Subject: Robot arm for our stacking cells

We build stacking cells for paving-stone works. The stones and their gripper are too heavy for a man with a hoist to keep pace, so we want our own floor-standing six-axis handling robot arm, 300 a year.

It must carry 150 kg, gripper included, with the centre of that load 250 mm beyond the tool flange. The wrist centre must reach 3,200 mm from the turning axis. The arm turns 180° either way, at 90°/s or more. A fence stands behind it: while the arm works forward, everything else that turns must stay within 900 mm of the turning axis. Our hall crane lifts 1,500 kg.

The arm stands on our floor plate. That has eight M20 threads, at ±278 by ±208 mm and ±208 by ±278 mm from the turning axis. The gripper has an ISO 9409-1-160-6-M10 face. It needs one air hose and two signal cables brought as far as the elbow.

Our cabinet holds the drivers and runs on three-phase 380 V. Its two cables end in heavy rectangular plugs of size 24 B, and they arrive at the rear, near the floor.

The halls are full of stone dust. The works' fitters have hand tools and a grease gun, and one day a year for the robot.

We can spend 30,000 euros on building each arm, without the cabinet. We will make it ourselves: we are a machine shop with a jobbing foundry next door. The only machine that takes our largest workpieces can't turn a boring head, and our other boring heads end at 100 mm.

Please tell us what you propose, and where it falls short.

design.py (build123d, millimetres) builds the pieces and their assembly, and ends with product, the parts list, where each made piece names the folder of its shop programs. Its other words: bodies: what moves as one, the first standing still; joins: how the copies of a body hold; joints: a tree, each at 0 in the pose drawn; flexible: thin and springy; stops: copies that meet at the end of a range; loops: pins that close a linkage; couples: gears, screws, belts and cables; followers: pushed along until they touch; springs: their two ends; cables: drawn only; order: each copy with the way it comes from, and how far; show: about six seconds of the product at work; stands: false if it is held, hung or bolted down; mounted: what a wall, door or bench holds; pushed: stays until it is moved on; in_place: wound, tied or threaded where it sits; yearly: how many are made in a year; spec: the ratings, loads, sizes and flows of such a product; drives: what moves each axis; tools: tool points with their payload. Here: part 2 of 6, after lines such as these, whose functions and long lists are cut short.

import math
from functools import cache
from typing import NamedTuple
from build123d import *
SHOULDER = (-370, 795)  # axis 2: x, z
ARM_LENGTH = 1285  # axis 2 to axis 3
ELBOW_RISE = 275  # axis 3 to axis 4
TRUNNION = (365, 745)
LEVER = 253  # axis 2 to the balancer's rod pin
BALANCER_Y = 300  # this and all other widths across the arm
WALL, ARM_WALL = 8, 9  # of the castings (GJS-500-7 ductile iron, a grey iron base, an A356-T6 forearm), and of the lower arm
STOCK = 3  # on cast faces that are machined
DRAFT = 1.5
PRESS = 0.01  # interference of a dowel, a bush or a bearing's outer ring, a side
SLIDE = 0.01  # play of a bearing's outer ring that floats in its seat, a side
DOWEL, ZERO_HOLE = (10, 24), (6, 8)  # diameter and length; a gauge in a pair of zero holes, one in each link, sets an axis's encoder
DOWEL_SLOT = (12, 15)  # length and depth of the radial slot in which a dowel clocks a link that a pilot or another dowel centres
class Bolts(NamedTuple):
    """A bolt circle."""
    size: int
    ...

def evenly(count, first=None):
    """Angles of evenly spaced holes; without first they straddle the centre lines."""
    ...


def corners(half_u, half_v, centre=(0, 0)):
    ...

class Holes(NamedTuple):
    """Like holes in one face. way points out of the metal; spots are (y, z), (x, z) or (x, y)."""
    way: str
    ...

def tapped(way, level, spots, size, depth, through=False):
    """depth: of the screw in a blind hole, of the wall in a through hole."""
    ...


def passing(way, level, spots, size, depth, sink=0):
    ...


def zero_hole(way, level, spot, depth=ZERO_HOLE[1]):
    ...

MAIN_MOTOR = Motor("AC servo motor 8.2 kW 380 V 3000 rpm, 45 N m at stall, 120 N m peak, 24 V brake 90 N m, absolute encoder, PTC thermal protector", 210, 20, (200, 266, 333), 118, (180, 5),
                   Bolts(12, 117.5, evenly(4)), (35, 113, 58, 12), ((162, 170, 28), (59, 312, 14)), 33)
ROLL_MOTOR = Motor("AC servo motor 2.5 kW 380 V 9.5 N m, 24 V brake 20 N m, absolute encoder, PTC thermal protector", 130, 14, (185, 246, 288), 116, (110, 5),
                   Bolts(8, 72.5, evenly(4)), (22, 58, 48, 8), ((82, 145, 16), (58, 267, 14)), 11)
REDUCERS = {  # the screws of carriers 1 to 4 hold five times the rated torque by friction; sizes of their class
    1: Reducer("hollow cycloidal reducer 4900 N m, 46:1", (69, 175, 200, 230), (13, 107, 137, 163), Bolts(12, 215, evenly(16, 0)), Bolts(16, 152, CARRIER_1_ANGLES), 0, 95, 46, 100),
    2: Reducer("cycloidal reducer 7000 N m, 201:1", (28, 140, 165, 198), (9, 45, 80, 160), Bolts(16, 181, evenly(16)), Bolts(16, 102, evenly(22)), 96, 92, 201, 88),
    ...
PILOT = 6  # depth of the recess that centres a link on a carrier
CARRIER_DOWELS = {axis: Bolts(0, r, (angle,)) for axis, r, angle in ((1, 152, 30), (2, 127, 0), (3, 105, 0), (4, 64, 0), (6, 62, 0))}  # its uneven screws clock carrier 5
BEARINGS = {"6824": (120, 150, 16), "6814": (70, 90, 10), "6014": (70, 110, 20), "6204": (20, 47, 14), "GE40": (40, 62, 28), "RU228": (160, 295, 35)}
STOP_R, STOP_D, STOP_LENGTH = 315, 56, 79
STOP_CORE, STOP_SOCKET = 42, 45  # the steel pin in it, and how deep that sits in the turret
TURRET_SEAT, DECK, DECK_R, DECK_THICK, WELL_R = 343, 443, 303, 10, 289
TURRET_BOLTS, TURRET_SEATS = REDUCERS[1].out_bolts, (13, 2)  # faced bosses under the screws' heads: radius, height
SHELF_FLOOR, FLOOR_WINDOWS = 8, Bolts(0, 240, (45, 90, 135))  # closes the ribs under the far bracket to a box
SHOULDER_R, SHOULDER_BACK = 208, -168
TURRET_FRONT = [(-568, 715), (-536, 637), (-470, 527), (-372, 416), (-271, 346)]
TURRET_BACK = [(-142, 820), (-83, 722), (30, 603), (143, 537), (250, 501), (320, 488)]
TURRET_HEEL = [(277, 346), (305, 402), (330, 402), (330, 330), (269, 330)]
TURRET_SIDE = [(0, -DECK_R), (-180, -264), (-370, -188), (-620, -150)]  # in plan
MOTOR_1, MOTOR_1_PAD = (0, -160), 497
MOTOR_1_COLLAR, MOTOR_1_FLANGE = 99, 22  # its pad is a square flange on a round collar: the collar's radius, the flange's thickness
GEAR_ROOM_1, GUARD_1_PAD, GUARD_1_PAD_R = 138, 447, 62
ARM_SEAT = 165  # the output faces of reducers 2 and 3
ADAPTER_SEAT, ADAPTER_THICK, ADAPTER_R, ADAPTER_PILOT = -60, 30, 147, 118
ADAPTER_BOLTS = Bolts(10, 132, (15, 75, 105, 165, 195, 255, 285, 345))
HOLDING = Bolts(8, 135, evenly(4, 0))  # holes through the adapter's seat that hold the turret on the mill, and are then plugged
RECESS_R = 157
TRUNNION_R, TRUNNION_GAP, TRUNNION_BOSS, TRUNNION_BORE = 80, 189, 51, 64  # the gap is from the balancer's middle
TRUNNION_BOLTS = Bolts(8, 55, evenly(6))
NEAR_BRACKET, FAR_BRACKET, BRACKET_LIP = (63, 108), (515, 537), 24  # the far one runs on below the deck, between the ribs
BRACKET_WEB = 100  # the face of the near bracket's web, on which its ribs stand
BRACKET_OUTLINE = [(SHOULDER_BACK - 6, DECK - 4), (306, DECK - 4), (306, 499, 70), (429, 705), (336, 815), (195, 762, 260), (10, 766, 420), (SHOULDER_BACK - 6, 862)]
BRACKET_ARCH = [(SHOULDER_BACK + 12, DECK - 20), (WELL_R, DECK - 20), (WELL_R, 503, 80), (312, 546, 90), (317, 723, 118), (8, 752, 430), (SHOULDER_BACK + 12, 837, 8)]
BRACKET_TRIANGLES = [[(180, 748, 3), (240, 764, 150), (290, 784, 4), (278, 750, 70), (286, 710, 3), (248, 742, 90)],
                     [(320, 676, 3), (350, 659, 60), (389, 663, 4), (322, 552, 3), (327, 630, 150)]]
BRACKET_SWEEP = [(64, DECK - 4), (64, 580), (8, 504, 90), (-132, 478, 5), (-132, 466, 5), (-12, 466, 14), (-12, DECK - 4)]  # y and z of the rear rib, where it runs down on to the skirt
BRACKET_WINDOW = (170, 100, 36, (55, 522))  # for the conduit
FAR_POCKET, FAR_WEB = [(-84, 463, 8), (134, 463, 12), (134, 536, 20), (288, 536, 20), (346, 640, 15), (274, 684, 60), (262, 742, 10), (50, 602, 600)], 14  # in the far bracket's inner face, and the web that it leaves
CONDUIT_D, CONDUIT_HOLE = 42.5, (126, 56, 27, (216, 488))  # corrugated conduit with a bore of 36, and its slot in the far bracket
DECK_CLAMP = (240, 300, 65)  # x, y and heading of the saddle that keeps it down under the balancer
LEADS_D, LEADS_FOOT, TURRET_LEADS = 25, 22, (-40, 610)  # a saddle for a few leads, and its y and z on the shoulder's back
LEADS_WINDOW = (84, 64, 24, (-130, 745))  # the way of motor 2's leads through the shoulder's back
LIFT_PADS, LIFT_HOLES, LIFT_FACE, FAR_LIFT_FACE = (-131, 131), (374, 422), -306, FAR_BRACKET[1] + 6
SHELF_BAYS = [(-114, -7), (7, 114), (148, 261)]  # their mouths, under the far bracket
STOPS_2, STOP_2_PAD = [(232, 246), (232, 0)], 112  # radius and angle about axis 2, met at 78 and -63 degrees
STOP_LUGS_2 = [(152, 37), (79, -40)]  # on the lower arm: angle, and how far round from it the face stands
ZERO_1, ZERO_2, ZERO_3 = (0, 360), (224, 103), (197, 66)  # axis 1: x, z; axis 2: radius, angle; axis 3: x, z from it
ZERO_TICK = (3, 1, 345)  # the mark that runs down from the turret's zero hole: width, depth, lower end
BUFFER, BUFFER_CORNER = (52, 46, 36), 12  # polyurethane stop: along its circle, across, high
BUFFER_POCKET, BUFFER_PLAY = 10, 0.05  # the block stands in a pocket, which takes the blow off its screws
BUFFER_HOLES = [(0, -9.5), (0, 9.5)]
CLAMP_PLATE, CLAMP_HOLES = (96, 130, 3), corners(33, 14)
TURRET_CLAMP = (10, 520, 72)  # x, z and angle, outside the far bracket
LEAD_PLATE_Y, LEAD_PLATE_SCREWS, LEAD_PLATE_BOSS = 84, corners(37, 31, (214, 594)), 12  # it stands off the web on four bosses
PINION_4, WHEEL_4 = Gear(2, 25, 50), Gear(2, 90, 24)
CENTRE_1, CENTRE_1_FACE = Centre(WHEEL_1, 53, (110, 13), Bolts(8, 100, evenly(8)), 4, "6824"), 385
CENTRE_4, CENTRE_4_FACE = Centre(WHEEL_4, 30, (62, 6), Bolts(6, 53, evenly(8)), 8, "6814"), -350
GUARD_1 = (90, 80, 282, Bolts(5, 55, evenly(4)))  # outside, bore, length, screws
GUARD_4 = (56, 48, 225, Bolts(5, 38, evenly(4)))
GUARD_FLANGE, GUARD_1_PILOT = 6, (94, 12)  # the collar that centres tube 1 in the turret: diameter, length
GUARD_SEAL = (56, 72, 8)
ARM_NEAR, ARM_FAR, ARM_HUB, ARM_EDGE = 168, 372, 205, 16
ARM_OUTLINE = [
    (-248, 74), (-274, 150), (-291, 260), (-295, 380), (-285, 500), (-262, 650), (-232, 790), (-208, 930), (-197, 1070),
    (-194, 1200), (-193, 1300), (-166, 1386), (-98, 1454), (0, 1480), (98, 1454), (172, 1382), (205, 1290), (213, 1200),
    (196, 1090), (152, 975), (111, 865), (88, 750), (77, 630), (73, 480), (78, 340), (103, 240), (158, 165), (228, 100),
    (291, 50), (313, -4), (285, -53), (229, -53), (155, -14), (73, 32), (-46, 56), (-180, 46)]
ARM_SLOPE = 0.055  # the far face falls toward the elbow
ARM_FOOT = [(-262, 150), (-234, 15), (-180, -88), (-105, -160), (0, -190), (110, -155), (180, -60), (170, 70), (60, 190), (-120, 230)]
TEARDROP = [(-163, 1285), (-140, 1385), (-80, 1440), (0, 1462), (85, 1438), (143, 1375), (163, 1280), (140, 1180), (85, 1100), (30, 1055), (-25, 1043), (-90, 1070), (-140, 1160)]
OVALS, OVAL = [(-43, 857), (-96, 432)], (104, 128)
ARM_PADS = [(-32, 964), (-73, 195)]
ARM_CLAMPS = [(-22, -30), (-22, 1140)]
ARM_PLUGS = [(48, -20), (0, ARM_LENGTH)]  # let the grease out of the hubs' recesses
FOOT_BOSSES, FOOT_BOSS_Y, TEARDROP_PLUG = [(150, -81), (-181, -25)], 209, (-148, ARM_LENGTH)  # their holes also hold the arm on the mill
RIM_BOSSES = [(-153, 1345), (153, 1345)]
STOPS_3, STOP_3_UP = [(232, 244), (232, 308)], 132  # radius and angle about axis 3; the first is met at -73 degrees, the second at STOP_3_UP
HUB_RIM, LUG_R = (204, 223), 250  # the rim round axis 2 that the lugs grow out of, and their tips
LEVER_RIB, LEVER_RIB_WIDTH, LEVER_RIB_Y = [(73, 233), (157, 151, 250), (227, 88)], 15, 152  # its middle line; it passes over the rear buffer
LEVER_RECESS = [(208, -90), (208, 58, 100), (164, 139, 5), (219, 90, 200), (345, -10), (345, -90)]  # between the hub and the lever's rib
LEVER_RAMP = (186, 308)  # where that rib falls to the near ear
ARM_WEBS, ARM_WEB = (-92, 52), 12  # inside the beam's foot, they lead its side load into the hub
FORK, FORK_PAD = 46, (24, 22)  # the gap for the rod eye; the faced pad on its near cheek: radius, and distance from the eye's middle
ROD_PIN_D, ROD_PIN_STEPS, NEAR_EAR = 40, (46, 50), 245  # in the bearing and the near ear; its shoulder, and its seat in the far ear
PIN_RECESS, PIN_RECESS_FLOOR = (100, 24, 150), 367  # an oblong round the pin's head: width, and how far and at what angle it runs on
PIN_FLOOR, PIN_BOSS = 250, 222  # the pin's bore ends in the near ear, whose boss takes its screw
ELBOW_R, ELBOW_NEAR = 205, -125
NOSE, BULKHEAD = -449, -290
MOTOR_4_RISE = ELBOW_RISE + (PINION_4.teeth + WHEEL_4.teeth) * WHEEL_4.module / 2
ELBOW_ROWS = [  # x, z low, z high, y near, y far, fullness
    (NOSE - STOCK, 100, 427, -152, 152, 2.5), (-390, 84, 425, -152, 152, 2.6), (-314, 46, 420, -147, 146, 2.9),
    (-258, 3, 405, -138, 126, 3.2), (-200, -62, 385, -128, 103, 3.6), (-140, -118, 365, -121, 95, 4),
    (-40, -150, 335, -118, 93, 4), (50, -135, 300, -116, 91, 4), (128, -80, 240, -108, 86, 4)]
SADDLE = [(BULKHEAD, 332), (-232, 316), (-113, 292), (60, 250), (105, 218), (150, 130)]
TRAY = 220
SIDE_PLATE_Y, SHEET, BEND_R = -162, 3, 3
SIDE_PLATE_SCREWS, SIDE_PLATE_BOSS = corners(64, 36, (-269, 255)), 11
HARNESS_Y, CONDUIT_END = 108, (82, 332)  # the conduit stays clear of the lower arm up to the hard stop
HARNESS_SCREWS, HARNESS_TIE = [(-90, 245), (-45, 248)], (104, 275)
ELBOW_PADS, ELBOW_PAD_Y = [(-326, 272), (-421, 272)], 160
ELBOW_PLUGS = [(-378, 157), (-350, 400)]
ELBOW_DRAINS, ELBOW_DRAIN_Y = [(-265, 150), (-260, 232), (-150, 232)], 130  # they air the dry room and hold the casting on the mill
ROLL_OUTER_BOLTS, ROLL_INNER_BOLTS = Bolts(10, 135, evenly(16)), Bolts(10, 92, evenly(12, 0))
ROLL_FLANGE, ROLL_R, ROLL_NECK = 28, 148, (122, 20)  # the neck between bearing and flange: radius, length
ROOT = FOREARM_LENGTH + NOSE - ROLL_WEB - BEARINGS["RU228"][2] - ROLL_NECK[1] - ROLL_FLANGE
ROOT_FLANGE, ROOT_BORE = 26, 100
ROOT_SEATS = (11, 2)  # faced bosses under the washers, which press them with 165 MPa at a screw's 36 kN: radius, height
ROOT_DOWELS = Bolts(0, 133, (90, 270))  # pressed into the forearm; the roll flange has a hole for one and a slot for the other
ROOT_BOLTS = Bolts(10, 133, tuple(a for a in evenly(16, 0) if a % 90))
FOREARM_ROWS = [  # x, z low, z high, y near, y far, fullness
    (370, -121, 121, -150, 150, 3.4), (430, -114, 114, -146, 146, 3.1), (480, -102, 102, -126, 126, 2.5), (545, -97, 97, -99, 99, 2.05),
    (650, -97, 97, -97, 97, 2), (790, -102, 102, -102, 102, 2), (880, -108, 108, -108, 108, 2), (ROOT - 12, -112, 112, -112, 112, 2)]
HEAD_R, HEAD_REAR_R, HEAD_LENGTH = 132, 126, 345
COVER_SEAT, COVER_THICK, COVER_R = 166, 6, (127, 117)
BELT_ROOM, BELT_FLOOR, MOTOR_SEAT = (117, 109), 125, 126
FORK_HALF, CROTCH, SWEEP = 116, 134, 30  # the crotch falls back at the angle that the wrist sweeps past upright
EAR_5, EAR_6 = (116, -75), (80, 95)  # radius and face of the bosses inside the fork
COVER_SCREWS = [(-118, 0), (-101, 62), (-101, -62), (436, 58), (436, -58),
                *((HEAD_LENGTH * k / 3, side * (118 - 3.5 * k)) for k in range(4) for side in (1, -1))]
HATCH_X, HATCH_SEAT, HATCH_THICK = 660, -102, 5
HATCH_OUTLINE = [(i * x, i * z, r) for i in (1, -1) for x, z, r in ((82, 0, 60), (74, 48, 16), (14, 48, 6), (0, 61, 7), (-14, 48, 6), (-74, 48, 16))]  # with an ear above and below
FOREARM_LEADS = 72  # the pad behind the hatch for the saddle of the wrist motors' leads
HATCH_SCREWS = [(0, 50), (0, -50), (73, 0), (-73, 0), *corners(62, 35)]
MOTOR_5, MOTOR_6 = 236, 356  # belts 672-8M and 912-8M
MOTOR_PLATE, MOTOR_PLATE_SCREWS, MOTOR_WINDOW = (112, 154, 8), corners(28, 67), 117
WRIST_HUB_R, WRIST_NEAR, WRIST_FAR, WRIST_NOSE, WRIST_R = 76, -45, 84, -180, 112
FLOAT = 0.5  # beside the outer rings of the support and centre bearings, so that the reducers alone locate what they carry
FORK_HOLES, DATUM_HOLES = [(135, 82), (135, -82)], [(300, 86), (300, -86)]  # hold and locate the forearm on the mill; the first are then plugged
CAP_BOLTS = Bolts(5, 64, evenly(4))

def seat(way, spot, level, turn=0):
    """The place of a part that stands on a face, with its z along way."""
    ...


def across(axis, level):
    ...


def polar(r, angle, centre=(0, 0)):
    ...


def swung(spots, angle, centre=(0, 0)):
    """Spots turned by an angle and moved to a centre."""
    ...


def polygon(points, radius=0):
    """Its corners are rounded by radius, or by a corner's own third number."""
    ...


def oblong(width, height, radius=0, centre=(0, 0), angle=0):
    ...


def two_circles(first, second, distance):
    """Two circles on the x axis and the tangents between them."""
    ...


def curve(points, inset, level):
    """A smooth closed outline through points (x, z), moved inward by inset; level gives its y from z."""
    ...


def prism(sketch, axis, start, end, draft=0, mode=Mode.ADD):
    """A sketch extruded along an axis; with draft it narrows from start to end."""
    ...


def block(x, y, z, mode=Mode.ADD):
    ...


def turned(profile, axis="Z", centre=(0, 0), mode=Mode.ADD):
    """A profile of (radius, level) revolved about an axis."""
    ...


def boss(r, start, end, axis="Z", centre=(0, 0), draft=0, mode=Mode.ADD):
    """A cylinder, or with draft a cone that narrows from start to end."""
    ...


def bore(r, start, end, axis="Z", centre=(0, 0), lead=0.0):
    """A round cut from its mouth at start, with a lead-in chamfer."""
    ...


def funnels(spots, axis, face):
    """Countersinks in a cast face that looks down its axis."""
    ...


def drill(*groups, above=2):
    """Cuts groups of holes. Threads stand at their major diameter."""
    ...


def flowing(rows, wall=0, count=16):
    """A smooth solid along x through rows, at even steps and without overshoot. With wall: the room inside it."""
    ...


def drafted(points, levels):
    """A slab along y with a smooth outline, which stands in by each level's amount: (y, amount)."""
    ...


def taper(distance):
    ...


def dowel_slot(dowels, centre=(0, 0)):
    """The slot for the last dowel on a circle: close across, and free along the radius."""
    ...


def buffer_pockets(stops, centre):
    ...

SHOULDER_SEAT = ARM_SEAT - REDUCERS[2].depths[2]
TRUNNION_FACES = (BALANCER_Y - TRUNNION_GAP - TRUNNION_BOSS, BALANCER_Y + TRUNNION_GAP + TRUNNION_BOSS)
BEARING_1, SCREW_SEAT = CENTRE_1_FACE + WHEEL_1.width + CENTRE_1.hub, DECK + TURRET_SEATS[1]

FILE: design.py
TURRET_HOLES = {
    "carrier": passing("+Z", SCREW_SEAT, TURRET_BOLTS.spots(), 16, SCREW_SEAT - TURRET_SEAT),
    "motor": tapped("+Z", MOTOR_1_PAD, MAIN_MOTOR.bolts.spots(MOTOR_1), 12, MOTOR_1_FLANGE, through=True),
    "guard": tapped("+Z", GUARD_1_PAD, GUARD_1[3].spots(), 5, 6),
    "stop": tapped("-Z", TURRET_SEAT + STOP_SOCKET, [(-STOP_R, 0)], 12, 20),
    "zero 1": zero_hole("-Y", LIFT_FACE, ZERO_1),
    "zero 2": zero_hole("+Y", STOP_2_PAD, polar(*ZERO_2, SHOULDER), STOP_2_PAD - SHOULDER_SEAT + 22),
    "reducer": tapped("+Y", SHOULDER_SEAT, REDUCERS[2].case_bolts.spots(SHOULDER), 16, 25),
    "adapter": tapped("-Y", ADAPTER_SEAT, ADAPTER_BOLTS.spots(SHOULDER), 10, 16),
    "buffers": tapped("+Y", STOP_2_PAD - BUFFER_POCKET, [spot for r, angle in STOPS_2 for spot in swung(BUFFER_HOLES, angle + 90, polar(r, angle, SHOULDER))], 10, 14),
    "leads": tapped("+X", SHOULDER_BACK, swung([(-LEADS_FOOT, 0), (LEADS_FOOT, 0)], 0, TURRET_LEADS), 6, WALL, through=True),
    "near trunnion": tapped("-Y", TRUNNION_FACES[0], TRUNNION_BOLTS.spots(TRUNNION), 8, 15),
    "far trunnion": tapped("+Y", TRUNNION_FACES[1], TRUNNION_BOLTS.spots(TRUNNION), 8, 15),
    "near pads": tapped("-Y", LIFT_FACE, [(x, z) for x in LIFT_PADS for z in LIFT_HOLES], 12, 16),
    "far pads": tapped("+Y", FAR_LIFT_FACE, [(x, z) for x in LIFT_PADS for z in LIFT_HOLES], 12, 16),
    "clamp": tapped("+Y", FAR_BRACKET[1], swung(CLAMP_HOLES, TURRET_CLAMP[2], TURRET_CLAMP[:2]), 6, 7),
    "deck clamp": tapped("+Z", DECK, swung([(0, side * CLAMP_HOLES[0][0]) for side in (1, -1)], DECK_CLAMP[2], DECK_CLAMP[:2]), 6, DECK_THICK),
    "lead plate": tapped("-Y", LEAD_PLATE_Y, LEAD_PLATE_SCREWS, 10, NEAR_BRACKET[1] - LEAD_PLATE_Y, through=True),
    "drains": Holes("+Z", DECK, [*Bolts(0, 240, (0, 45, 90, 135, 315)).spots(), (-135, -190), *((x, y) for x in (-65, 65, 200) for y in (330, 490))], 9, DECK_THICK),
    "floor drains": Holes("-Z", TURRET_SEAT, [(x, y) for x in (-65, 65, 200) for y in (330, 490)], 9, 30),
    "holding": tapped("-Y", ADAPTER_SEAT, HOLDING.spots(SHOULDER), HOLDING.size, 28, through=True),
    "grease": tapped("+Z", DECK, [polar(120, 340), polar(120, 180)], 10, DECK_THICK, through=True),
}


def turret_tub(inset=0):
    """The shoulder and the skirt that sweeps from it round axis 1: its side view within its plan."""
    def side_view(y, amount):
        front = [polar(SHOULDER_R, a, SHOULDER) for a in (35, 62, 90, 120, 150, 180)]
        points = [*TURRET_BACK[::-1], *front, *TURRET_FRONT, (-170, 290)]
        return curve([(480, 470), *points, (100, 200), (500, 260)], amount, lambda z: y)

    with BuildPart() as tub:
        with BuildSketch(Plane.XY.offset(300)):
            with BuildLine():
                skin = Spline([(DECK_R - inset, 0), *(polar(DECK_R - inset, a) for a in (-22.5, -45, -67.5)), *((x, y + inset) for x, y in TURRET_SIDE)], tangents=[(-0.03, -1), (-1, 0.1)])
                Polyline(skin @ 1, (TURRET_SIDE[-1][0], 120), (DECK_R - inset + 3.6, 120), skin @ 0)
            make_face()
        extrude(amount=750)
        near, far = -DECK_R - 10, SHOULDER_SEAT - 2 - inset
        add(Solid.make_loft([side_view(far, inset), side_view(near, inset + taper(far - near))], ruled=True), mode=Mode.INTERSECT)
        block((-700, 400), (-400, 200), (200, TURRET_SEAT + 3), Mode.SUBTRACT)
    return tub.part


def bracket_ribs():
    """The near bracket's outline, less the arch and the two triangles between arch, outline and trunnion boss."""
    with BuildSketch() as ribs:
        add(polygon(BRACKET_OUTLINE))
        for pocket in (BRACKET_ARCH, *BRACKET_TRIANGLES):
            add(polygon(pocket), mode=Mode.SUBTRACT)
    return ribs.sketch


def near_bracket():
    """A web from the shoulder to the trunnion boss, with deep ribs on its near side."""
    front, back = NEAR_BRACKET
    ribs = bracket_ribs()
    foot = ribs & oblong(120, 160, 0, (DECK_R, DECK + 70))
    with BuildPart() as bracket:
        prism(polygon(BRACKET_OUTLINE), "Y", BRACKET_WEB, back)
        prism(oblong(*BRACKET_WINDOW), "Y", BRACKET_WEB, back, mode=Mode.SUBTRACT)
        prism(ribs, "Y", front, BRACKET_WEB)
        for spot in LEAD_PLATE_SCREWS:
            boss(LEAD_PLATE_BOSS, BRACKET_WEB, LEAD_PLATE_Y, "Y", spot, draft=3)
        boss(SHOULDER_R - 2, SHOULDER_SEAT - 4, back, "Y", SHOULDER, mode=Mode.SUBTRACT)  # room for reducer 2
        with BuildPart():  # the rear rib sweeps round and down on to the skirt
            prism(foot, "Y", 0, front)
            revolve(across("Y", 0) * foot.face(), Axis((0, 0, 0), (0, 0, -1)), 30)
            prism(polygon(BRACKET_SWEEP), "X", 200, 400, mode=Mode.INTERSECT)
    return bracket.part


@cache
def turret_form():
    low, far, lip = TURRET_SEAT + 3, FAR_BRACKET[1], DECK - BRACKET_LIP
    with BuildPart() as form:
        add(turret_tub())
        crest = [e for e in form.edges().filter_by(GeomType.BSPLINE) if e.center().Y < -100 and e.center().Z > 600]
        fillet(crest, 16)
        with BuildPart(mode=Mode.SUBTRACT):  # the well for motor 1 and the harness
            boss(WELL_R, DECK, 1100)
            block((0, 400), (0, 120), (DECK, 1100))
            block((SHOULDER_BACK, 0), (0, 120), (DECK, 1100))
            block((-400, SHOULDER_BACK), (-400, 400), (DECK, 1100), Mode.SUBTRACT)
        with BuildPart():
            boss(DECK_R - 6, low, DECK)
            block((-400, 400), (-400, 60), (low, DECK), Mode.SUBTRACT)
        prism(polygon([(-270, 110), (DECK_R, 70), (DECK_R, far), (-146, far)]), "Z", DECK - DECK_THICK, DECK)
        for x in (*LIFT_PADS, 0, 268):
            prism(polygon([(110, low), (330, low), (far - 6, low + 14), (far - 6, DECK - 2), (110, DECK - 2)]), "X", x - 6, x + 6)
        floor = [(110, low), (330, low), (far - 6, low + 14)]
        prism(polygon([*floor, *swung(floor[::-1], 0, (0, SHELF_FLOOR))]), "X", LIFT_PADS[0], 268)
        for x in LIFT_PADS:
            prism(oblong(32, 84, 15, (x, sum(LIFT_HOLES) / 2)), "Y", far - 28, FAR_LIFT_FACE)
            prism(oblong(36, 86, 16, (x, sum(LIFT_HOLES) / 2)), "Y", -245, LIFT_FACE, 2)
        prism(polygon(TURRET_HEEL), "Y", -200, 200, mode=Mode.SUBTRACT)
        prism(oblong(40, 30, 6, (300, 420)), "Y", -15, 15)
        prism(oblong(16, 26, 5, ZERO_1), "Y", -DECK_R + 5, LIFT_FACE, 3)
        boss(REDUCERS[1].radii[1] + 12, TURRET_SEAT - PILOT - 1, low + 1)
        boss(REDUCERS[1].radii[1] - STOCK, TURRET_SEAT - 10, TURRET_SEAT - STOCK, mode=Mode.SUBTRACT)
        prism(oblong(96, 80, 24, (-STOP_R + 8, 0)), "Z", TURRET_SEAT - STOCK, 425)
        boss(MOTOR_1_COLLAR, DECK - 5, MOTOR_1_PAD - 5, centre=MOTOR_1)
        prism(oblong(MAIN_MOTOR.frame + 4, MAIN_MOTOR.frame + 4, 22, MOTOR_1), "Z", MOTOR_1_PAD - MOTOR_1_FLANGE, MOTOR_1_PAD + STOCK)
        for angle in (225, 315):  # room for two of the carrier's screws
            boss(TURRET_SEATS[0] + 7, DECK + 1, MOTOR_1_PAD + 10, centre=polar(TURRET_BOLTS.r, angle), mode=Mode.SUBTRACT)
        for spot in TURRET_BOLTS.spots():
            boss(TURRET_SEATS[0], DECK - 5, SCREW_SEAT + STOCK, centre=spot)
        boss(GUARD_1_PAD_R + 1.5, GUARD_1_PAD + STOCK, MOTOR_1_PAD + 10, mode=Mode.SUBTRACT)
        boss(GUARD_1_PAD_R - 0.5, DECK - 5, GUARD_1_PAD + STOCK)
        boss(SHOULDER_R - 5, SHOULDER_SEAT - 10, SHOULDER_SEAT + STOCK, "Y", SHOULDER, draft=3)
        for (r, angle), behind in zip(STOPS_2, (1, -1)):  # the pads run on behind their buffers
            prism(oblong(76, 52, 10, swung([(r, 12 * behind)], angle, SHOULDER)[0], angle + 90), "Y", SHOULDER_SEAT - 2, STOP_2_PAD, 2)
        prism(oblong(60, 78, 10, (SHOULDER_BACK + 27, SHOULDER[1] - 12)), "Y", SHOULDER_SEAT - 11, SHOULDER_SEAT - 1)  # backs the rear buffer's pad
        for level in (STOP_2_PAD, SHOULDER_SEAT - 20):  # lug for the zero of axis 2
            prism(polygon(swung([(SHOULDER_R - 3, -16), (240, -8), (240, 8), (SHOULDER_R - 3, 16)], ZERO_2[1], SHOULDER), 3), "Y", SHOULDER_SEAT - 3, level, 2)
        turned([(0, ADAPTER_SEAT - STOCK), (ADAPTER_R + 1, ADAPTER_SEAT - STOCK), (ADAPTER_R + 3, ADAPTER_SEAT + 2), (RECESS_R, ADAPTER_SEAT + 2),
                (RECESS_R + taper(260), -320), (0, -320)], "Y", SHOULDER, Mode.SUBTRACT)
        # Far bracket: a pocketed plate, with the hole for the conduit
        with BuildPart():
            prism(polygon([(-140, lip - 18), (274, lip - 18), (274, lip), (DECK_R - 2, lip), (DECK_R - 2, DECK - 4), (308, 525, 150), (424, 698), (310, 800), (40, 618, 900), (-140, DECK - 4)]), "Y", *FAR_BRACKET)
            for start, end in SHELF_BAYS:
                prism(oblong(end - start, 80, 16, ((start + end) / 2, lip - 40)), "Y", 500, 550, mode=Mode.SUBTRACT)
            prism(oblong(*CONDUIT_HOLE), "Y", 500, 550, mode=Mode.SUBTRACT)
            prism(polygon(FAR_POCKET), "Y", 500, far - FAR_WEB, mode=Mode.SUBTRACT)
        add(near_bracket())
        for outer, side in zip(TRUNNION_FACES, (-1, 1)):
            boss(TRUNNION_R, outer - side * TRUNNION_BOSS, outer + side * STOCK, "Y", TRUNNION, draft=DRAFT)
    return form.part


@cache
def turret_room():
    under, case_r = DECK - DECK_THICK, REDUCERS[2].radii[2]
    with BuildPart() as room:
        add(turret_tub(WALL + 1))
        block((SHOULDER_BACK - WALL, 500), (-400, 200), (under, 1100), Mode.SUBTRACT)
        block((-150, 500), (-400, 200), (200, 1100), Mode.SUBTRACT)
        boss(DECK_R - WALL - 8, TURRET_SEAT - 6, under)
        prism(polygon(swung(TURRET_HEEL, 0, (-WALL - 3, 0))), "Y", -200, 200, mode=Mode.SUBTRACT)
        boss(REDUCERS[1].radii[1] - 4, 300, DECK + 10, mode=Mode.SUBTRACT)
        boss(REDUCERS[1].radii[1] + 13, 300, TURRET_SEAT + 14, mode=Mode.SUBTRACT)
        for angle in evenly(8):
            prism(oblong(170, WALL + 1, 0, polar(235, angle), angle), "Z", 300, under + 1, mode=Mode.SUBTRACT)
        with BuildPart(mode=Mode.SUBTRACT):  # the floor under the far side, with windows for its core
            prism(polygon([(0, 0), *(polar(400, angle) for angle in (22.5, 90, 157.5))]), "Z", 300, TURRET_SEAT + 3 + SHELF_FLOOR)
            for spot in FLOOR_WINDOWS.spots():
                boss(24, 300, under, centre=spot, mode=Mode.SUBTRACT)
        boss(52, 300, DECK + 10, centre=MOTOR_1, mode=Mode.SUBTRACT)
        boss(34, 300, 422, centre=(-STOP_R, 0), mode=Mode.SUBTRACT)
        for x in LIFT_PADS:
            block((x - 18, x + 18), (-300, -255), (300, DECK), Mode.SUBTRACT)
        turned([(0, -320), (RECESS_R + WALL + 6, -320), (RECESS_R + WALL + 1, ADAPTER_SEAT - 10), (case_r + 13, ADAPTER_SEAT + 20), (case_r + 13, SHOULDER_SEAT - 55),
                (SHOULDER_R + 4, SHOULDER_SEAT - 38), (SHOULDER_R + 4, SHOULDER_SEAT), (0, SHOULDER_SEAT)], "Y", SHOULDER, Mode.SUBTRACT)
        boss(30, SHOULDER_SEAT - 22, SHOULDER_SEAT, "Y", polar(*STOPS_2[0], SHOULDER), mode=Mode.SUBTRACT)
        # Gear rooms of axes 1 and 2
        turned([(0, TURRET_SEAT - STOCK), (GEAR_ROOM_1, TURRET_SEAT - STOCK), (GEAR_ROOM_1, under, 4), (87, under), (87, BEARING_1), (GUARD_1_PILOT[0] / 2 - STOCK, BEARING_1),
                (GUARD_1_PILOT[0] / 2 - STOCK, GUARD_1_PAD + STOCK), (0, GUARD_1_PAD + STOCK)])
        boss(41, 358, DECK + 10, centre=MOTOR_1)
        boss(STOP_CORE / 2 - STOCK, TURRET_SEAT - STOCK, TURRET_SEAT + STOP_SOCKET - STOCK, centre=(-STOP_R, 0))
        boss(MAIN_MOTOR.spigot[0] / 2 - STOCK, DECK, MOTOR_1_PAD + STOCK, centre=MOTOR_1)
        add(drive_room(2, SHOULDER))
        prism(oblong(*LEADS_WINDOW), "X", -250, SHOULDER_BACK)
    return room.part


def drive_room(axis, centre=(0, 0)):
    """The cored room between a reducer of axis 2 or 3 and its motor adapter."""
    case_r, face = REDUCERS[axis].radii[2], ARM_SEAT - REDUCERS[axis].depths[2]
    with BuildPart() as room:
        turned([(0, ADAPTER_SEAT - STOCK), (ADAPTER_PILOT - STOCK, ADAPTER_SEAT - STOCK), (ADAPTER_PILOT - STOCK, ADAPTER_SEAT + 28), (case_r + 3, ADAPTER_SEAT + 28, 6),
                (case_r + 3, face - 42), (case_r - STOCK, face - 34), (case_r - STOCK, face + STOCK), (0, face + STOCK)], "Y", centre)
    return room.part


def drive_seats(axis, centre, rim):
    """Machines the seats of a reducer and its motor adapter."""
    case_r, face = REDUCERS[axis].radii[2], ARM_SEAT - REDUCERS[axis].depths[2]
    bore(rim, face + 10, face, "Y", centre)
    bore(case_r, face, face - 40, "Y", centre, lead=1)
    bore(ADAPTER_R + 3, ADAPTER_SEAT - STOCK - 1, ADAPTER_SEAT, "Y", centre)
    bore(ADAPTER_PILOT, ADAPTER_SEAT, ADAPTER_SEAT + 8, "Y", centre, lead=1)


def make_turret():
    with BuildPart() as turret:
        add(turret_form())
        add(turret_room(), mode=Mode.SUBTRACT)
        bore(REDUCERS[1].radii[1], TURRET_SEAT - PILOT - 1, TURRET_SEAT, lead=1)
        prism(dowel_slot(CARRIER_DOWELS[1]), "Z", TURRET_SEAT, TURRET_SEAT + DOWEL_SLOT[1], mode=Mode.SUBTRACT)
        block((-380, -250), (-50, 50), (TURRET_SEAT - 10, TURRET_SEAT), Mode.SUBTRACT)
        bore(STOP_CORE / 2, TURRET_SEAT, TURRET_SEAT + STOP_SOCKET, centre=(-STOP_R, 0), lead=1)
        for pocket in buffer_pockets(STOPS_2, SHOULDER):
            prism(pocket, "Y", STOP_2_PAD, STOP_2_PAD - BUFFER_POCKET, mode=Mode.SUBTRACT)
        bore(BEARINGS[CENTRE_1.bearing][1] / 2 + SLIDE, BEARING_1, BEARING_1 + BEARINGS[CENTRE_1.bearing][2] + FLOAT, lead=1)
        bore(BEARINGS[CENTRE_1.bearing][1] / 2 - 5, BEARING_1, BEARING_1 + BEARINGS[CENTRE_1.bearing][2] + 1)
        for spot in TURRET_BOLTS.spots():
            bore(TURRET_SEATS[0] + 1, SCREW_SEAT + STOCK + 1, SCREW_SEAT, centre=spot)
        bore(GUARD_1_PAD_R, GUARD_1_PAD + 10, GUARD_1_PAD)
        bore(GUARD_1_PILOT[0] / 2, GUARD_1_PAD, BEARING_1, lead=1)
        block((-ZERO_TICK[0] / 2, ZERO_TICK[0] / 2), (LIFT_FACE - 1, LIFT_FACE + ZERO_TICK[1]), (ZERO_TICK[2], ZERO_1[1]), Mode.SUBTRACT)
        prism(oblong(MAIN_MOTOR.frame + 6, MAIN_MOTOR.frame + 6, 20, MOTOR_1), "Z", MOTOR_1_PAD, MOTOR_1_PAD + 10, mode=Mode.SUBTRACT)
        bore(MAIN_MOTOR.spigot[0] / 2, MOTOR_1_PAD, MOTOR_1_PAD - 7, centre=MOTOR_1, lead=1)
        drive_seats(2, SHOULDER, SHOULDER_R - 4)
        funnels(TURRET_HOLES["holding"].spots, "Y", ADAPTER_SEAT - STOCK)
        for outer, side in zip(TRUNNION_FACES, (-1, 1)):
            bore(TRUNNION_R + 2, outer + side * 10, outer, "Y", TRUNNION)
            bore(TRUNNION_BORE / 2, outer, outer - side * TRUNNION_BOSS, "Y", TRUNNION, lead=1)
        drill(*TURRET_HOLES.values())
    return turret.part


HUBS, HUB_FLOOR, LUG_FACE = {2: (0, 0), 3: (0, ARM_LENGTH)}, 16, 122
ARM_PAD_Y = [round(ARM_FAR - ARM_SLOPE * z + 12) for _, z in ARM_PADS]
ARM_HOLES = {
    "shoulder": tapped("-Y", ARM_SEAT, REDUCERS[2].out_bolts.spots(), 16, 24),
    "elbow": tapped("-Y", ARM_SEAT, REDUCERS[3].out_bolts.spots((0, ARM_LENGTH)), 16, 24),
    "zero 2": zero_hole("-Y", LUG_FACE, polar(*ZERO_2)),
    "zero 3": zero_hole("+Y", ARM_HUB + 10, (ZERO_3[0], ZERO_3[1] + ARM_LENGTH), 34),
    "rod pin": tapped("-Y", PIN_BOSS, [(LEVER, 0)], 12, PIN_FLOOR - PIN_BOSS, through=True),
    "buffers": tapped("-Y", ARM_NEAR + BUFFER_POCKET, [spot for r, angle in STOPS_3 for spot in swung(BUFFER_HOLES, angle + 90, polar(r, angle, (0, ARM_LENGTH)))], 10, 14),
    "lower clamp": tapped("+Y", ARM_HUB, swung(CLAMP_HOLES, 0, ARM_CLAMPS[0]), 6, 7),
    "upper clamp": tapped("+Y", ARM_HUB, swung(CLAMP_HOLES, 0, ARM_CLAMPS[1]), 6, ARM_WALL, through=True),
    **{f"pad at {z}": tapped("+Y", y, [(x + step, z) for step in (-47, 0, 47)], 8, 8) for (x, z), y in zip(ARM_PADS, ARM_PAD_Y)},
    "grease": tapped("+Y", ARM_HUB, ARM_PLUGS, 10, HUB_FLOOR, through=True),
    "foot": tapped("+Y", FOOT_BOSS_Y, FOOT_BOSSES, 10, 22, through=True),
    "holding": tapped("+Y", ARM_HUB, [TEARDROP_PLUG], 10, ARM_WALL)._replace(depth=ARM_HUB - ARM_NEAR + 2),
    "rim": tapped("+Y", 302, RIM_BOSSES, 12, 20),
}


def arm_beam(inset=0):
    """The bowed beam with its lever: drafted both ways from the level of the hubs, its edges rounded."""
    edge = ARM_EDGE - inset

    def level(y, amount, slope=0):
        return curve(ARM_OUTLINE, inset + amount, lambda z: y - slope * z)

    def rounded(face, way, lean, slope=0):
        return [level(face - way * (inset + edge * (1 - math.sin(a))), lean + edge * (1 - math.cos(a)), slope) for a in (k * math.pi / 16 for k in range(9))]

    near, middle, far = rounded(ARM_NEAR, -1, 0.6), level(ARM_HUB - 2, 0), rounded(ARM_FAR, 1, 3.2, ARM_SLOPE)
    bands = [Shell.make_loft(wires, ruled=len(wires) == 2) for wires in (near, [near[0], middle], [middle, far[0]], far)]
    return Solid(Shell([Face(near[-1]), Face(far[-1]), *(face for band in bands for face in band.faces())])).fix()


def hub_rim():
    """The rim over axis 2, from one stop face to the other. The two stop lugs run out into it in ramps, and the zero lug stands between them."""
    inner, outer = HUB_RIM
    faces = [swung([(inner - 30, face), (LUG_R + 50, face)], angle) for angle, face in STOP_LUGS_2]
    with BuildSketch() as outline:
        Circle(outer)
        for angle, face in STOP_LUGS_2:
            add(polygon(swung([(inner - 30, 1.2 * face), (LUG_R, 1.2 * face), (LUG_R, face / 2), (outer + 10, -face), (inner - 4, -1.5 * face)], angle)))
        add(polygon(swung([(inner, -22), (LUG_R + 2, -10), (LUG_R + 2, 10), (inner, 22)], ZERO_2[1]), 5))
        fillet([corner for corner in outline.vertices() if abs(math.hypot(corner.X, corner.Y) - outer) < 0.01], 12)
        add(polygon([(0, 0), *faces[0], polar(2 * LUG_R, ZERO_2[1]), *faces[1][::-1]]), mode=Mode.INTERSECT)
    with BuildPart() as rim:
        prism(outline.sketch, "Y", ARM_HUB - 8, LUG_FACE, 2)
        boss(inner + 2, LUG_FACE, ARM_HUB - 8, "Y", draft=DRAFT, mode=Mode.SUBTRACT)
    return rim.part


def lever_rib(y):
    """The rib's outline at a level. It runs at 45 degrees, and thins toward its crest."""
    half = (LEVER_RIB_WIDTH / 2 - taper(ARM_HUB - 8 - y)) / math.sqrt(2)
    return across("Y", y) * polygon([(x + side * half, z + side * half, *radius) for side in (1, -1) for x, z, *radius in LEVER_RIB[::side]]).wire()

@cache
def arm_form():
    with BuildPart() as form:
        add(arm_beam())
        add(drafted(ARM_FOOT, [(ARM_NEAR + 19, 0.6), (ARM_HUB, 0)]))
        add(drafted(TEARDROP, [(ARM_HUB, taper(165)), (ARM_FAR + 5, 0)]), mode=Mode.SUBTRACT)
        for spot in RIM_BOSSES:
            boss(19, ARM_HUB - 5, 302, "Y", spot, draft=DRAFT)
        for spot in FOOT_BOSSES:
            boss(13, ARM_HUB - 5, FOOT_BOSS_Y, "Y", spot, draft=5)
        for spot, y in zip(ARM_PADS, ARM_PAD_Y):
            add(drafted(swung([(68, 0), (55, 18), (0, 25), (-55, 18), (-68, 0), (-55, -18), (0, -25), (55, -18)], 0, spot), [(y - 16, -3), (y + STOCK, 0)]))
        for axis, centre in HUBS.items():
            carrier = REDUCERS[axis].radii[1]
            add(seat("-Y", centre, ARM_HUB - 7, -90) * Solid.make_cone(carrier + 22, carrier + 20, ARM_HUB - 7 - ARM_SEAT + PILOT))
            turned([(0, ARM_HUB - HUB_FLOOR), (carrier - 72, ARM_HUB - HUB_FLOOR), (carrier - 58, ARM_SEAT - PILOT), (0, ARM_SEAT - PILOT)], "Y", centre, Mode.SUBTRACT)
        add(hub_rim())
        add(Solid.make_loft([lever_rib(y) for y in (ARM_HUB - 8, LEVER_RIB_Y)], ruled=True))
        for level in (ARM_HUB + 10, ARM_HUB - 22):  # lug for the zero of axis 3
            prism(oblong(36, 30, 6, (ZERO_3[0] - 8, ZERO_3[1] + ARM_LENGTH)), "Y", ARM_HUB - 2, level, 2)
        boss(42, ARM_FAR - 20, max(ARM_PAD_Y) + STOCK, "Y", (LEVER, 0), draft=3)  # level with the lower pad, so that the casting lies on both
        # The lever is a fork, narrower than the beam, whose flank runs on as a rib along its upper edge
        prism(polygon(LEVER_RECESS), "Y", LEVER_RIB_Y - 2, NEAR_EAR, DRAFT, Mode.SUBTRACT)
        prism(polygon([(LEVER_RAMP[0], LEVER_RIB_Y - 2), (LEVER_RAMP[1], NEAR_EAR), (345, NEAR_EAR), (345, LEVER_RIB_Y - 2)]), "Z", -90, 200, mode=Mode.SUBTRACT)
        prism(polygon([(190, -90), (340, -90), (340, 160), (215, 160), (190, 40)]), "Y", BALANCER_Y - FORK / 2, BALANCER_Y + FORK / 2, mode=Mode.SUBTRACT)
        boss(24, NEAR_EAR + 1, PIN_BOSS, "Y", (LEVER, 0), draft=10)
        boss(FORK_PAD[0], BALANCER_Y - FORK / 2 - 1, BALANCER_Y - FORK_PAD[1] + STOCK, "Y", (LEVER, 0), draft=3)
    return form.part


def pin_recess():
    width, run, angle = PIN_RECESS
    with BuildSketch() as recess:
        with Locations(polar(run / 2, angle, (LEVER, 0))):
            SlotCenterToCenter(run, width, rotation=angle)
    return recess.sketch


def oval(spot, less=0):
    return oblong(OVAL[0] - 2 * less, OVAL[1] - 2 * less, 48 - less, spot)


@cache
def arm_room():
    with BuildPart() as room:
        add(arm_beam(ARM_WALL))
        add(drafted(TEARDROP, [(ARM_HUB - ARM_WALL, -ARM_WALL), (ARM_FAR + 5, -ARM_WALL)]), mode=Mode.SUBTRACT)
        block((-400, 400), (ARM_HUB - ARM_WALL, 400), (1190, 1600), Mode.SUBTRACT)
        boss(REDUCERS[3].radii[1] + 4, 100, ARM_HUB, "Y", (0, ARM_LENGTH), mode=Mode.SUBTRACT)
        prism(polygon([(178, -90), (340, -90), (340, 215), (110, 215), (178, 80)]), "Y", 100, 400, mode=Mode.SUBTRACT)
        turned([(0, 100), (200, 100), (200, ARM_NEAR + ARM_WALL - 1), (REDUCERS[2].radii[1] + 4, ARM_HUB), (0, ARM_HUB)], "Y", mode=Mode.SUBTRACT)
        for x in ARM_WEBS:
            prism(polygon([(100, 0), (400, 0), (400, 260), (300, 150, 50), (240, 150, 50), (160, 290), (100, 290)]), "X", x - ARM_WEB / 2, x + ARM_WEB / 2, mode=Mode.SUBTRACT)
        for r, angle in STOPS_3:
            boss(33, 100, ARM_HUB, "Y", polar(r, angle, (0, ARM_LENGTH)), mode=Mode.SUBTRACT)
        for spot in OVALS:
            prism(oval(spot), "Y", ARM_NEAR, ARM_NEAR + 20)
        for (x, _), z, (width, height, radius) in zip(ARM_CLAMPS, ((30, 90), (1015, 1075)), ((64, 64, 30), (104, 84, 20))):  # mouths for the conduit
            prism(oblong(width, height, radius, (x, ARM_HUB + 1 + height / 2)), "Z", *z)
    return room.part


def make_lower_arm():
    with BuildPart() as arm:
        add(arm_form())
        add(arm_room(), mode=Mode.SUBTRACT)
        for axis, centre in HUBS.items():
            bore(REDUCERS[axis].radii[1], ARM_SEAT - PILOT, ARM_SEAT, "Y", centre, lead=1)
            prism(dowel_slot(CARRIER_DOWELS[axis], centre), "Y", ARM_SEAT, ARM_SEAT + DOWEL_SLOT[1], mode=Mode.SUBTRACT)
        for (x, z), y in zip(ARM_PADS, ARM_PAD_Y):
            block((x - 80, x + 80), (y, y + 10), (z - 35, z + 35), Mode.SUBTRACT)
        prism(pin_recess(), "Y", ARM_FAR + 10, PIN_RECESS_FLOOR, mode=Mode.SUBTRACT)
        bore(ROD_PIN_STEPS[1] / 2, PIN_RECESS_FLOOR, BALANCER_Y - FORK_PAD[1], "Y", (LEVER, 0), lead=1)
        bore(ROD_PIN_D / 2, BALANCER_Y - FORK_PAD[1], PIN_FLOOR, "Y", (LEVER, 0), lead=0.5)
        turned([(0, PIN_FLOOR), (ROD_PIN_D / 2, PIN_FLOOR), (0, PIN_FLOOR - 0.3 * ROD_PIN_D)], "Y", (LEVER, 0), Mode.SUBTRACT)
        for pocket in buffer_pockets(STOPS_3, HUBS[3]):
            prism(pocket, "Y", ARM_NEAR, ARM_NEAR + BUFFER_POCKET, mode=Mode.SUBTRACT)
        drill(*ARM_HOLES.values())
    return arm.part


ELBOW_SEAT = ARM_SEAT - REDUCERS[3].depths[2]
ROLL_AXIS, MOTOR_4 = (0, ELBOW_RISE), (0, MOTOR_4_RISE)
BEARING_4 = CENTRE_4_FACE + WHEEL_4.width + CENTRE_4.hub
ELBOW_HOLES = {
    "reducer 3": tapped("+Y", ELBOW_SEAT, REDUCERS[3].case_bolts.spots(), 12, 22),
    "adapter": tapped("-Y", ADAPTER_SEAT, ADAPTER_BOLTS.spots(), 10, 16),
    "roll bearing": tapped("-X", NOSE, ROLL_OUTER_BOLTS.spots(ROLL_AXIS), 10, 17),
    "motor": tapped("+X", BULKHEAD, ROLL_MOTOR.bolts.spots(MOTOR_4), 8, 16),
    "side plate": tapped("-Y", SIDE_PLATE_Y, SIDE_PLATE_SCREWS, 6, 13),
    "harness bracket": tapped("+Y", HARNESS_Y, HARNESS_SCREWS, 8, 12),
    "pads": tapped("+Y", ELBOW_PAD_Y, [(x, z + step) for x, z in ELBOW_PADS for step in (-35, 35)], 8, 8),
    "zero 3": zero_hole("+Y", 95, ZERO_3),
    "zero 4": zero_hole("+Y", ELBOW_PAD_Y, (NOSE + 17, ELBOW_RISE)),
    "near drains": Holes("-Y", -145, ELBOW_DRAINS, 6.6, 50),
    "far drains": Holes("+Y", ELBOW_DRAIN_Y, ELBOW_DRAINS, 6.6, 55),
    "fill": tapped("+X", BULKHEAD + STOCK, corners(64, 24, ROLL_AXIS), 8, WALL + STOCK, through=True),
    "grease": tapped("+Y", 140, ELBOW_PLUGS[:1], 10, 45, through=True),
    "vent": tapped("+Y", 104, ELBOW_PLUGS[1:], 10, 80, through=True),
}


def upper_lug():
    """Its face lies flat on the rear buffer at the upper stop."""
    face = BUFFER[0] / 2 - 3  # its draft takes 3 back at the buffer's level
    return polygon(swung([(188, face), (243, face), (243, face + 17), (200, face + 64), (170, face + 64)], STOPS_3[1][1] + STOP_3_UP), 5)


@cache
def elbow_form():
    with BuildPart() as form:
        add(flowing(ELBOW_ROWS))
        prism(polygon([(BULKHEAD + STOCK, 500), *((max(x, BULKHEAD + STOCK), z) for x, z in SADDLE), (200, 130), (200, 500)]), "Y", -200, 200, mode=Mode.SUBTRACT)
        turned([(0, ELBOW_NEAR), (ELBOW_R - 4, ELBOW_NEAR, 4), (ELBOW_R, 0), (ELBOW_R - 3, ELBOW_SEAT - 3, 6), (REDUCERS[3].radii[3] + 4, ELBOW_SEAT - 3),
                (REDUCERS[3].radii[3] + 2, ELBOW_SEAT + STOCK), (0, ELBOW_SEAT + STOCK)], "Y")
        turned([(0, ADAPTER_SEAT - STOCK), (ADAPTER_R + 1, ADAPTER_SEAT - STOCK), (ADAPTER_R + 3, ADAPTER_SEAT + 2), (RECESS_R, ADAPTER_SEAT + 2),
                (ELBOW_R - 16, ELBOW_NEAR), (ELBOW_R - 14, -170), (0, -170)], "Y", mode=Mode.SUBTRACT)
        prism(oblong(ROLL_MOTOR.frame + 4, ROLL_MOTOR.frame + 4, 12, MOTOR_4), "X", BULKHEAD - 45, BULKHEAD + STOCK)
        turned([(0, BULKHEAD - 30), (58, BULKHEAD - 30), (56, NOSE + 16, 10), (0, NOSE + 16)], "X", MOTOR_4)
        for spot in SIDE_PLATE_SCREWS:
            boss(SIDE_PLATE_BOSS, -100, SIDE_PLATE_Y - STOCK, "Y", spot, draft=DRAFT)
        for spot in HARNESS_SCREWS:
            boss(15, 60, HARNESS_Y, "Y", spot, draft=3)
        for spot in ELBOW_DRAINS[:2]:  # flat starts for the drill where the neck slopes
            boss(10, 60, ELBOW_DRAIN_Y, "Y", spot, draft=2)
        for spot in ELBOW_PADS:
            add(drafted(swung([(0, 50), (14, 40), (23, 0), (14, -40), (0, -50), (-14, -40), (-23, 0), (-14, 40)], 0, spot), [(125, -2), (ELBOW_PAD_Y, 0)]))
        for spot, y in zip(ELBOW_PLUGS, (140, 104)):
            boss(19, 20, y, "Y", spot, draft=2)
        prism(oblong(76, 54, 8, (-214, 88)), "Y", 60, 155, 2)  # these two meet the buffers on the lower arm
        prism(upper_lug(), "Y", 60, 155, 2)
        prism(oblong(36, 34, 3, (ZERO_3[0] - 8, ZERO_3[1] - 4)), "Y", 0, 95)  # lug for the zero of axis 3
        for side in (-1, 1):  # boss on the nose
            prism(oblong(40, 26, 5, (NOSE + 52, MOTOR_4_RISE + 52)), "Y", 0, side * 18, 3)
    return form.part


@cache
def elbow_room():
    with BuildPart() as room:
        add(flowing(ELBOW_ROWS, WALL + 1))
        block((-500, NOSE + 30), (-200, 200), (0, 500), Mode.SUBTRACT)
        block((BULKHEAD - WALL, BULKHEAD + STOCK), (-200, 200), (-100, 500), Mode.SUBTRACT)
        block((BULKHEAD, 200), (-200, 200), (TRAY - WALL, TRAY), Mode.SUBTRACT)
        block((95, 200), (-200, 200), (-200, TRAY), Mode.SUBTRACT)
        prism(oblong(84, 130, 30, (-225, -8)), "Z", TRAY - WALL, TRAY)
        turned([(0, -200), (ELBOW_R + 2, -200), (ELBOW_R + 2, ELBOW_NEAR + 10), (RECESS_R + WALL + 6, ADAPTER_SEAT + 12), (REDUCERS[3].radii[2] + 19, ADAPTER_SEAT + 40),
                (REDUCERS[3].radii[2] + 19, ELBOW_SEAT - 54), (REDUCERS[3].radii[3] + 7, ELBOW_SEAT - 40), (REDUCERS[3].radii[3] + 7, 200), (0, 200)], "Y", mode=Mode.SUBTRACT)
        boss(54, BEARING_4, BULKHEAD, "X", ROLL_AXIS, mode=Mode.SUBTRACT)
        prism(oblong(ROLL_MOTOR.frame + 4, ROLL_MOTOR.frame + 4, 12, MOTOR_4), "X", BEARING_4 + 2, BULKHEAD, mode=Mode.SUBTRACT)
        for spot in HARNESS_SCREWS:
            boss(14, 78, 120, "Y", spot, mode=Mode.SUBTRACT)
        boss(REDUCERS[4].radii[3] - STOCK, NOSE - STOCK, NOSE + 40, "X", ROLL_AXIS)
        boss(GUARD_4[0] / 2 + 2, BEARING_4 - 5, BULKHEAD + STOCK, "X", ROLL_AXIS)
        boss(33, CENTRE_4_FACE - 30, BULKHEAD + STOCK, "X", MOTOR_4)
        # The boss of axis 3 is cored round its hub, from the neck
        with BuildPart():
            turned([(RECESS_R + WALL + 2, ADAPTER_SEAT + 8), (ELBOW_R - WALL - 3, ADAPTER_SEAT - 22), (ELBOW_R - WALL - 3, ELBOW_SEAT - 18), (REDUCERS[3].radii[3] + 4, ELBOW_SEAT - 18),
                    (REDUCERS[3].radii[3] + 4, ELBOW_SEAT - 38), (REDUCERS[3].radii[2] + 16, ELBOW_SEAT - 52), (REDUCERS[3].radii[2] + 16, ADAPTER_SEAT + 38)], "Y")
        prism(upper_lug(), "Y", 66, 120, mode=Mode.SUBTRACT)
        add(drive_room(3))
    return room.part


def make_elbow_housing():
    with BuildPart() as housing:
        add(elbow_form())
        add(elbow_room(), mode=Mode.SUBTRACT)
        drive_seats(3, (0, 0), REDUCERS[3].radii[3] + 5)
        block((-500, NOSE), (-200, 200), (0, 500), Mode.SUBTRACT)
        block((-400, -150), (-200, SIDE_PLATE_Y), (150, 350), Mode.SUBTRACT)
        bore(REDUCERS[4].radii[3], NOSE, NOSE + 33, "X", ROLL_AXIS, lead=1)
        bore(BEARINGS[CENTRE_4.bearing][1] / 2 + SLIDE, BEARING_4, BEARING_4 + BEARINGS[CENTRE_4.bearing][2] + FLOAT, "X", ROLL_AXIS, lead=1)
        bore(BEARINGS[CENTRE_4.bearing][1] / 2 - 4, BEARING_4, BEARING_4 + BEARINGS[CENTRE_4.bearing][2] + 1, "X", ROLL_AXIS)
        bore(92, BULKHEAD + 10, BULKHEAD, "X", MOTOR_4)
        bore(ROLL_MOTOR.spigot[0] / 2, BULKHEAD, BULKHEAD - 6, "X", MOTOR_4, lead=1)
        bore(GUARD_SEAL[1] / 2, BULKHEAD + STOCK, BULKHEAD - GUARD_SEAL[2], "X", ROLL_AXIS, lead=1)
        drill(*ELBOW_HOLES.values())
    return housing.part


REDUCER_5_SEAT = WRIST_NEAR - REDUCERS[5].depths[1]
ROOT_SEAT = ROOT - ROOT_FLANGE - ROOT_SEATS[1]
FOREARM_HOLES = {
    "root": passing("-X", ROOT_SEAT, ROOT_BOLTS.spots(), 10, ROOT - ROOT_SEAT),
    "dowels": Holes("+X", ROOT, ROOT_DOWELS.spots(), DOWEL[0] - 2 * PRESS, DOWEL[1] / 2 + 1, reamed=True),
    "near cover": tapped("-Y", -COVER_SEAT, COVER_SCREWS, 5, 10),
    "far cover": tapped("+Y", COVER_SEAT, COVER_SCREWS, 5, 10),
    "hatch": tapped("-Y", HATCH_SEAT, swung(HATCH_SCREWS, 0, (HATCH_X, 0)), 4, 7),
    "reducer": tapped("-Y", REDUCER_5_SEAT, REDUCERS[5].case_bolts.spots(), 8, EAR_5[1] - REDUCER_5_SEAT, through=True),
    "motor 5": tapped("-Y", -MOTOR_SEAT, swung(MOTOR_PLATE_SCREWS, 0, (MOTOR_5, 0)), 6, MOTOR_SEAT - FORK_HALF, through=True),
    "motor 6": tapped("+Y", MOTOR_SEAT, swung(MOTOR_PLATE_SCREWS, 0, (MOTOR_6, 0)), 6, MOTOR_SEAT - FORK_HALF, through=True),
    "leads": tapped("-Y", FOREARM_LEADS, [(HATCH_X, -LEADS_FOOT), (HATCH_X, LEADS_FOOT)], 6, 10),
    "cap": tapped("+Y", MOTOR_SEAT, CAP_BOLTS.spots(), 5, 9),
    "zero": zero_hole("+Z", EAR_5[0], (0, EAR_5[1] - 12)),
    "near fork": tapped("-Y", -BELT_FLOOR, FORK_HOLES, 8, BELT_FLOOR - FORK_HALF, through=True),
    "far fork": tapped("+Y", BELT_FLOOR, FORK_HOLES, 8, BELT_FLOOR - FORK_HALF, through=True),
    "near datum": Holes("-Y", -BELT_FLOOR, DATUM_HOLES, 8, BELT_FLOOR - FORK_HALF + 2, reamed=True),
    "far datum": Holes("+Y", BELT_FLOOR, DATUM_HOLES, 8, BELT_FLOOR - FORK_HALF + 2, reamed=True),
}


def crotch(back=0):
    """The fork's gap: what the wrist sweeps, and with back the wall behind it too."""
    return polygon([(-200, -150), (CROTCH + back + 150 * math.tan(math.radians(SWEEP)), -150), (CROTCH + back, 0), (CROTCH + back + 150 * math.tan(math.radians(SWEEP)), 150), (-200, 150)])


@cache
def forearm_form():
    rim = COVER_SEAT + STOCK
    with BuildPart() as form:
        for side in (-1, 1):
            outlines = [(0, HEAD_R, HEAD_REAR_R), (140, HEAD_R - 3, HEAD_REAR_R - 3), (rim, COVER_R[0] + 1, COVER_R[1] + 1)]
            add(Solid.make_loft([across("Y", side * y) * two_circles(front, rear, HEAD_LENGTH).wire() for y, front, rear in outlines], ruled=True))
        add(flowing(FOREARM_ROWS, count=20))
        turned([(0, ROOT - ROOT_FLANGE), (ROLL_R, ROOT - ROOT_FLANGE, 1), (ROLL_R, ROOT + STOCK, STOCK + 1), (0, ROOT + STOCK)], "X")
        for spot in ROOT_BOLTS.spots():
            boss(ROOT_SEATS[0], ROOT - ROOT_FLANGE + 1, ROOT_SEAT - STOCK, "X", spot)
        for angle in evenly(4, 0):
            ends = [(ROOT - ROOT_FLANGE + 1, ROLL_R - 3), (800, 98)]
            add(Solid.make_loft([across("X", x) * polygon(swung([(92, -9), (top, -6), (top, 6), (92, 9)], angle)).wire() for x, top in ends], ruled=True))
        prism(Pos(HATCH_X, 0) * Face(polygon(HATCH_OUTLINE).wire().offset_2d(2.5)), "Y", -55, HATCH_SEAT - STOCK, 2)
        for x, top in ((408, 131), (770, 111)):  # bosses for dress-pack clips
            prism(oblong(44, 20, 8, (x, top - 10)), "Y", 0, 14, 3)
            prism(oblong(44, 20, 8, (x, top - 10)), "Y", 0, -14, 3)
        for side, motor in ((-1, MOTOR_5), (1, MOTOR_6)):
            with BuildPart(mode=Mode.SUBTRACT):
                add(Solid.make_loft([across("Y", side * y) * two_circles(BELT_ROOM[0] + more, BELT_ROOM[1] + more, HEAD_LENGTH).wire() for y, more in ((BELT_FLOOR, 0), (rim, 1.5))], ruled=True))
                prism(oblong(84, 156, 8, (motor, 0)), "Y", side * BELT_FLOOR, side * (MOTOR_SEAT + STOCK), 3, Mode.SUBTRACT)
                for spot in COVER_SCREWS:
                    boss(9, side * (BELT_FLOOR - 1), side * (rim + 1), "Y", spot, DRAFT, Mode.SUBTRACT)
        boss(73, BELT_FLOOR, MOTOR_SEAT + STOCK, "Y", draft=3)
        boss(REDUCERS[5].radii[3] + 4, -BELT_FLOOR - 1, REDUCER_5_SEAT - STOCK, "Y", draft=DRAFT, mode=Mode.SUBTRACT)
        with BuildPart(mode=Mode.SUBTRACT):
            prism(crotch(), "Y", -FORK_HALF, FORK_HALF)
            boss(EAR_5[0], -FORK_HALF, EAR_5[1], "Y", mode=Mode.SUBTRACT)
            boss(EAR_6[0], FORK_HALF, EAR_6[1], "Y", mode=Mode.SUBTRACT)
    return form.part
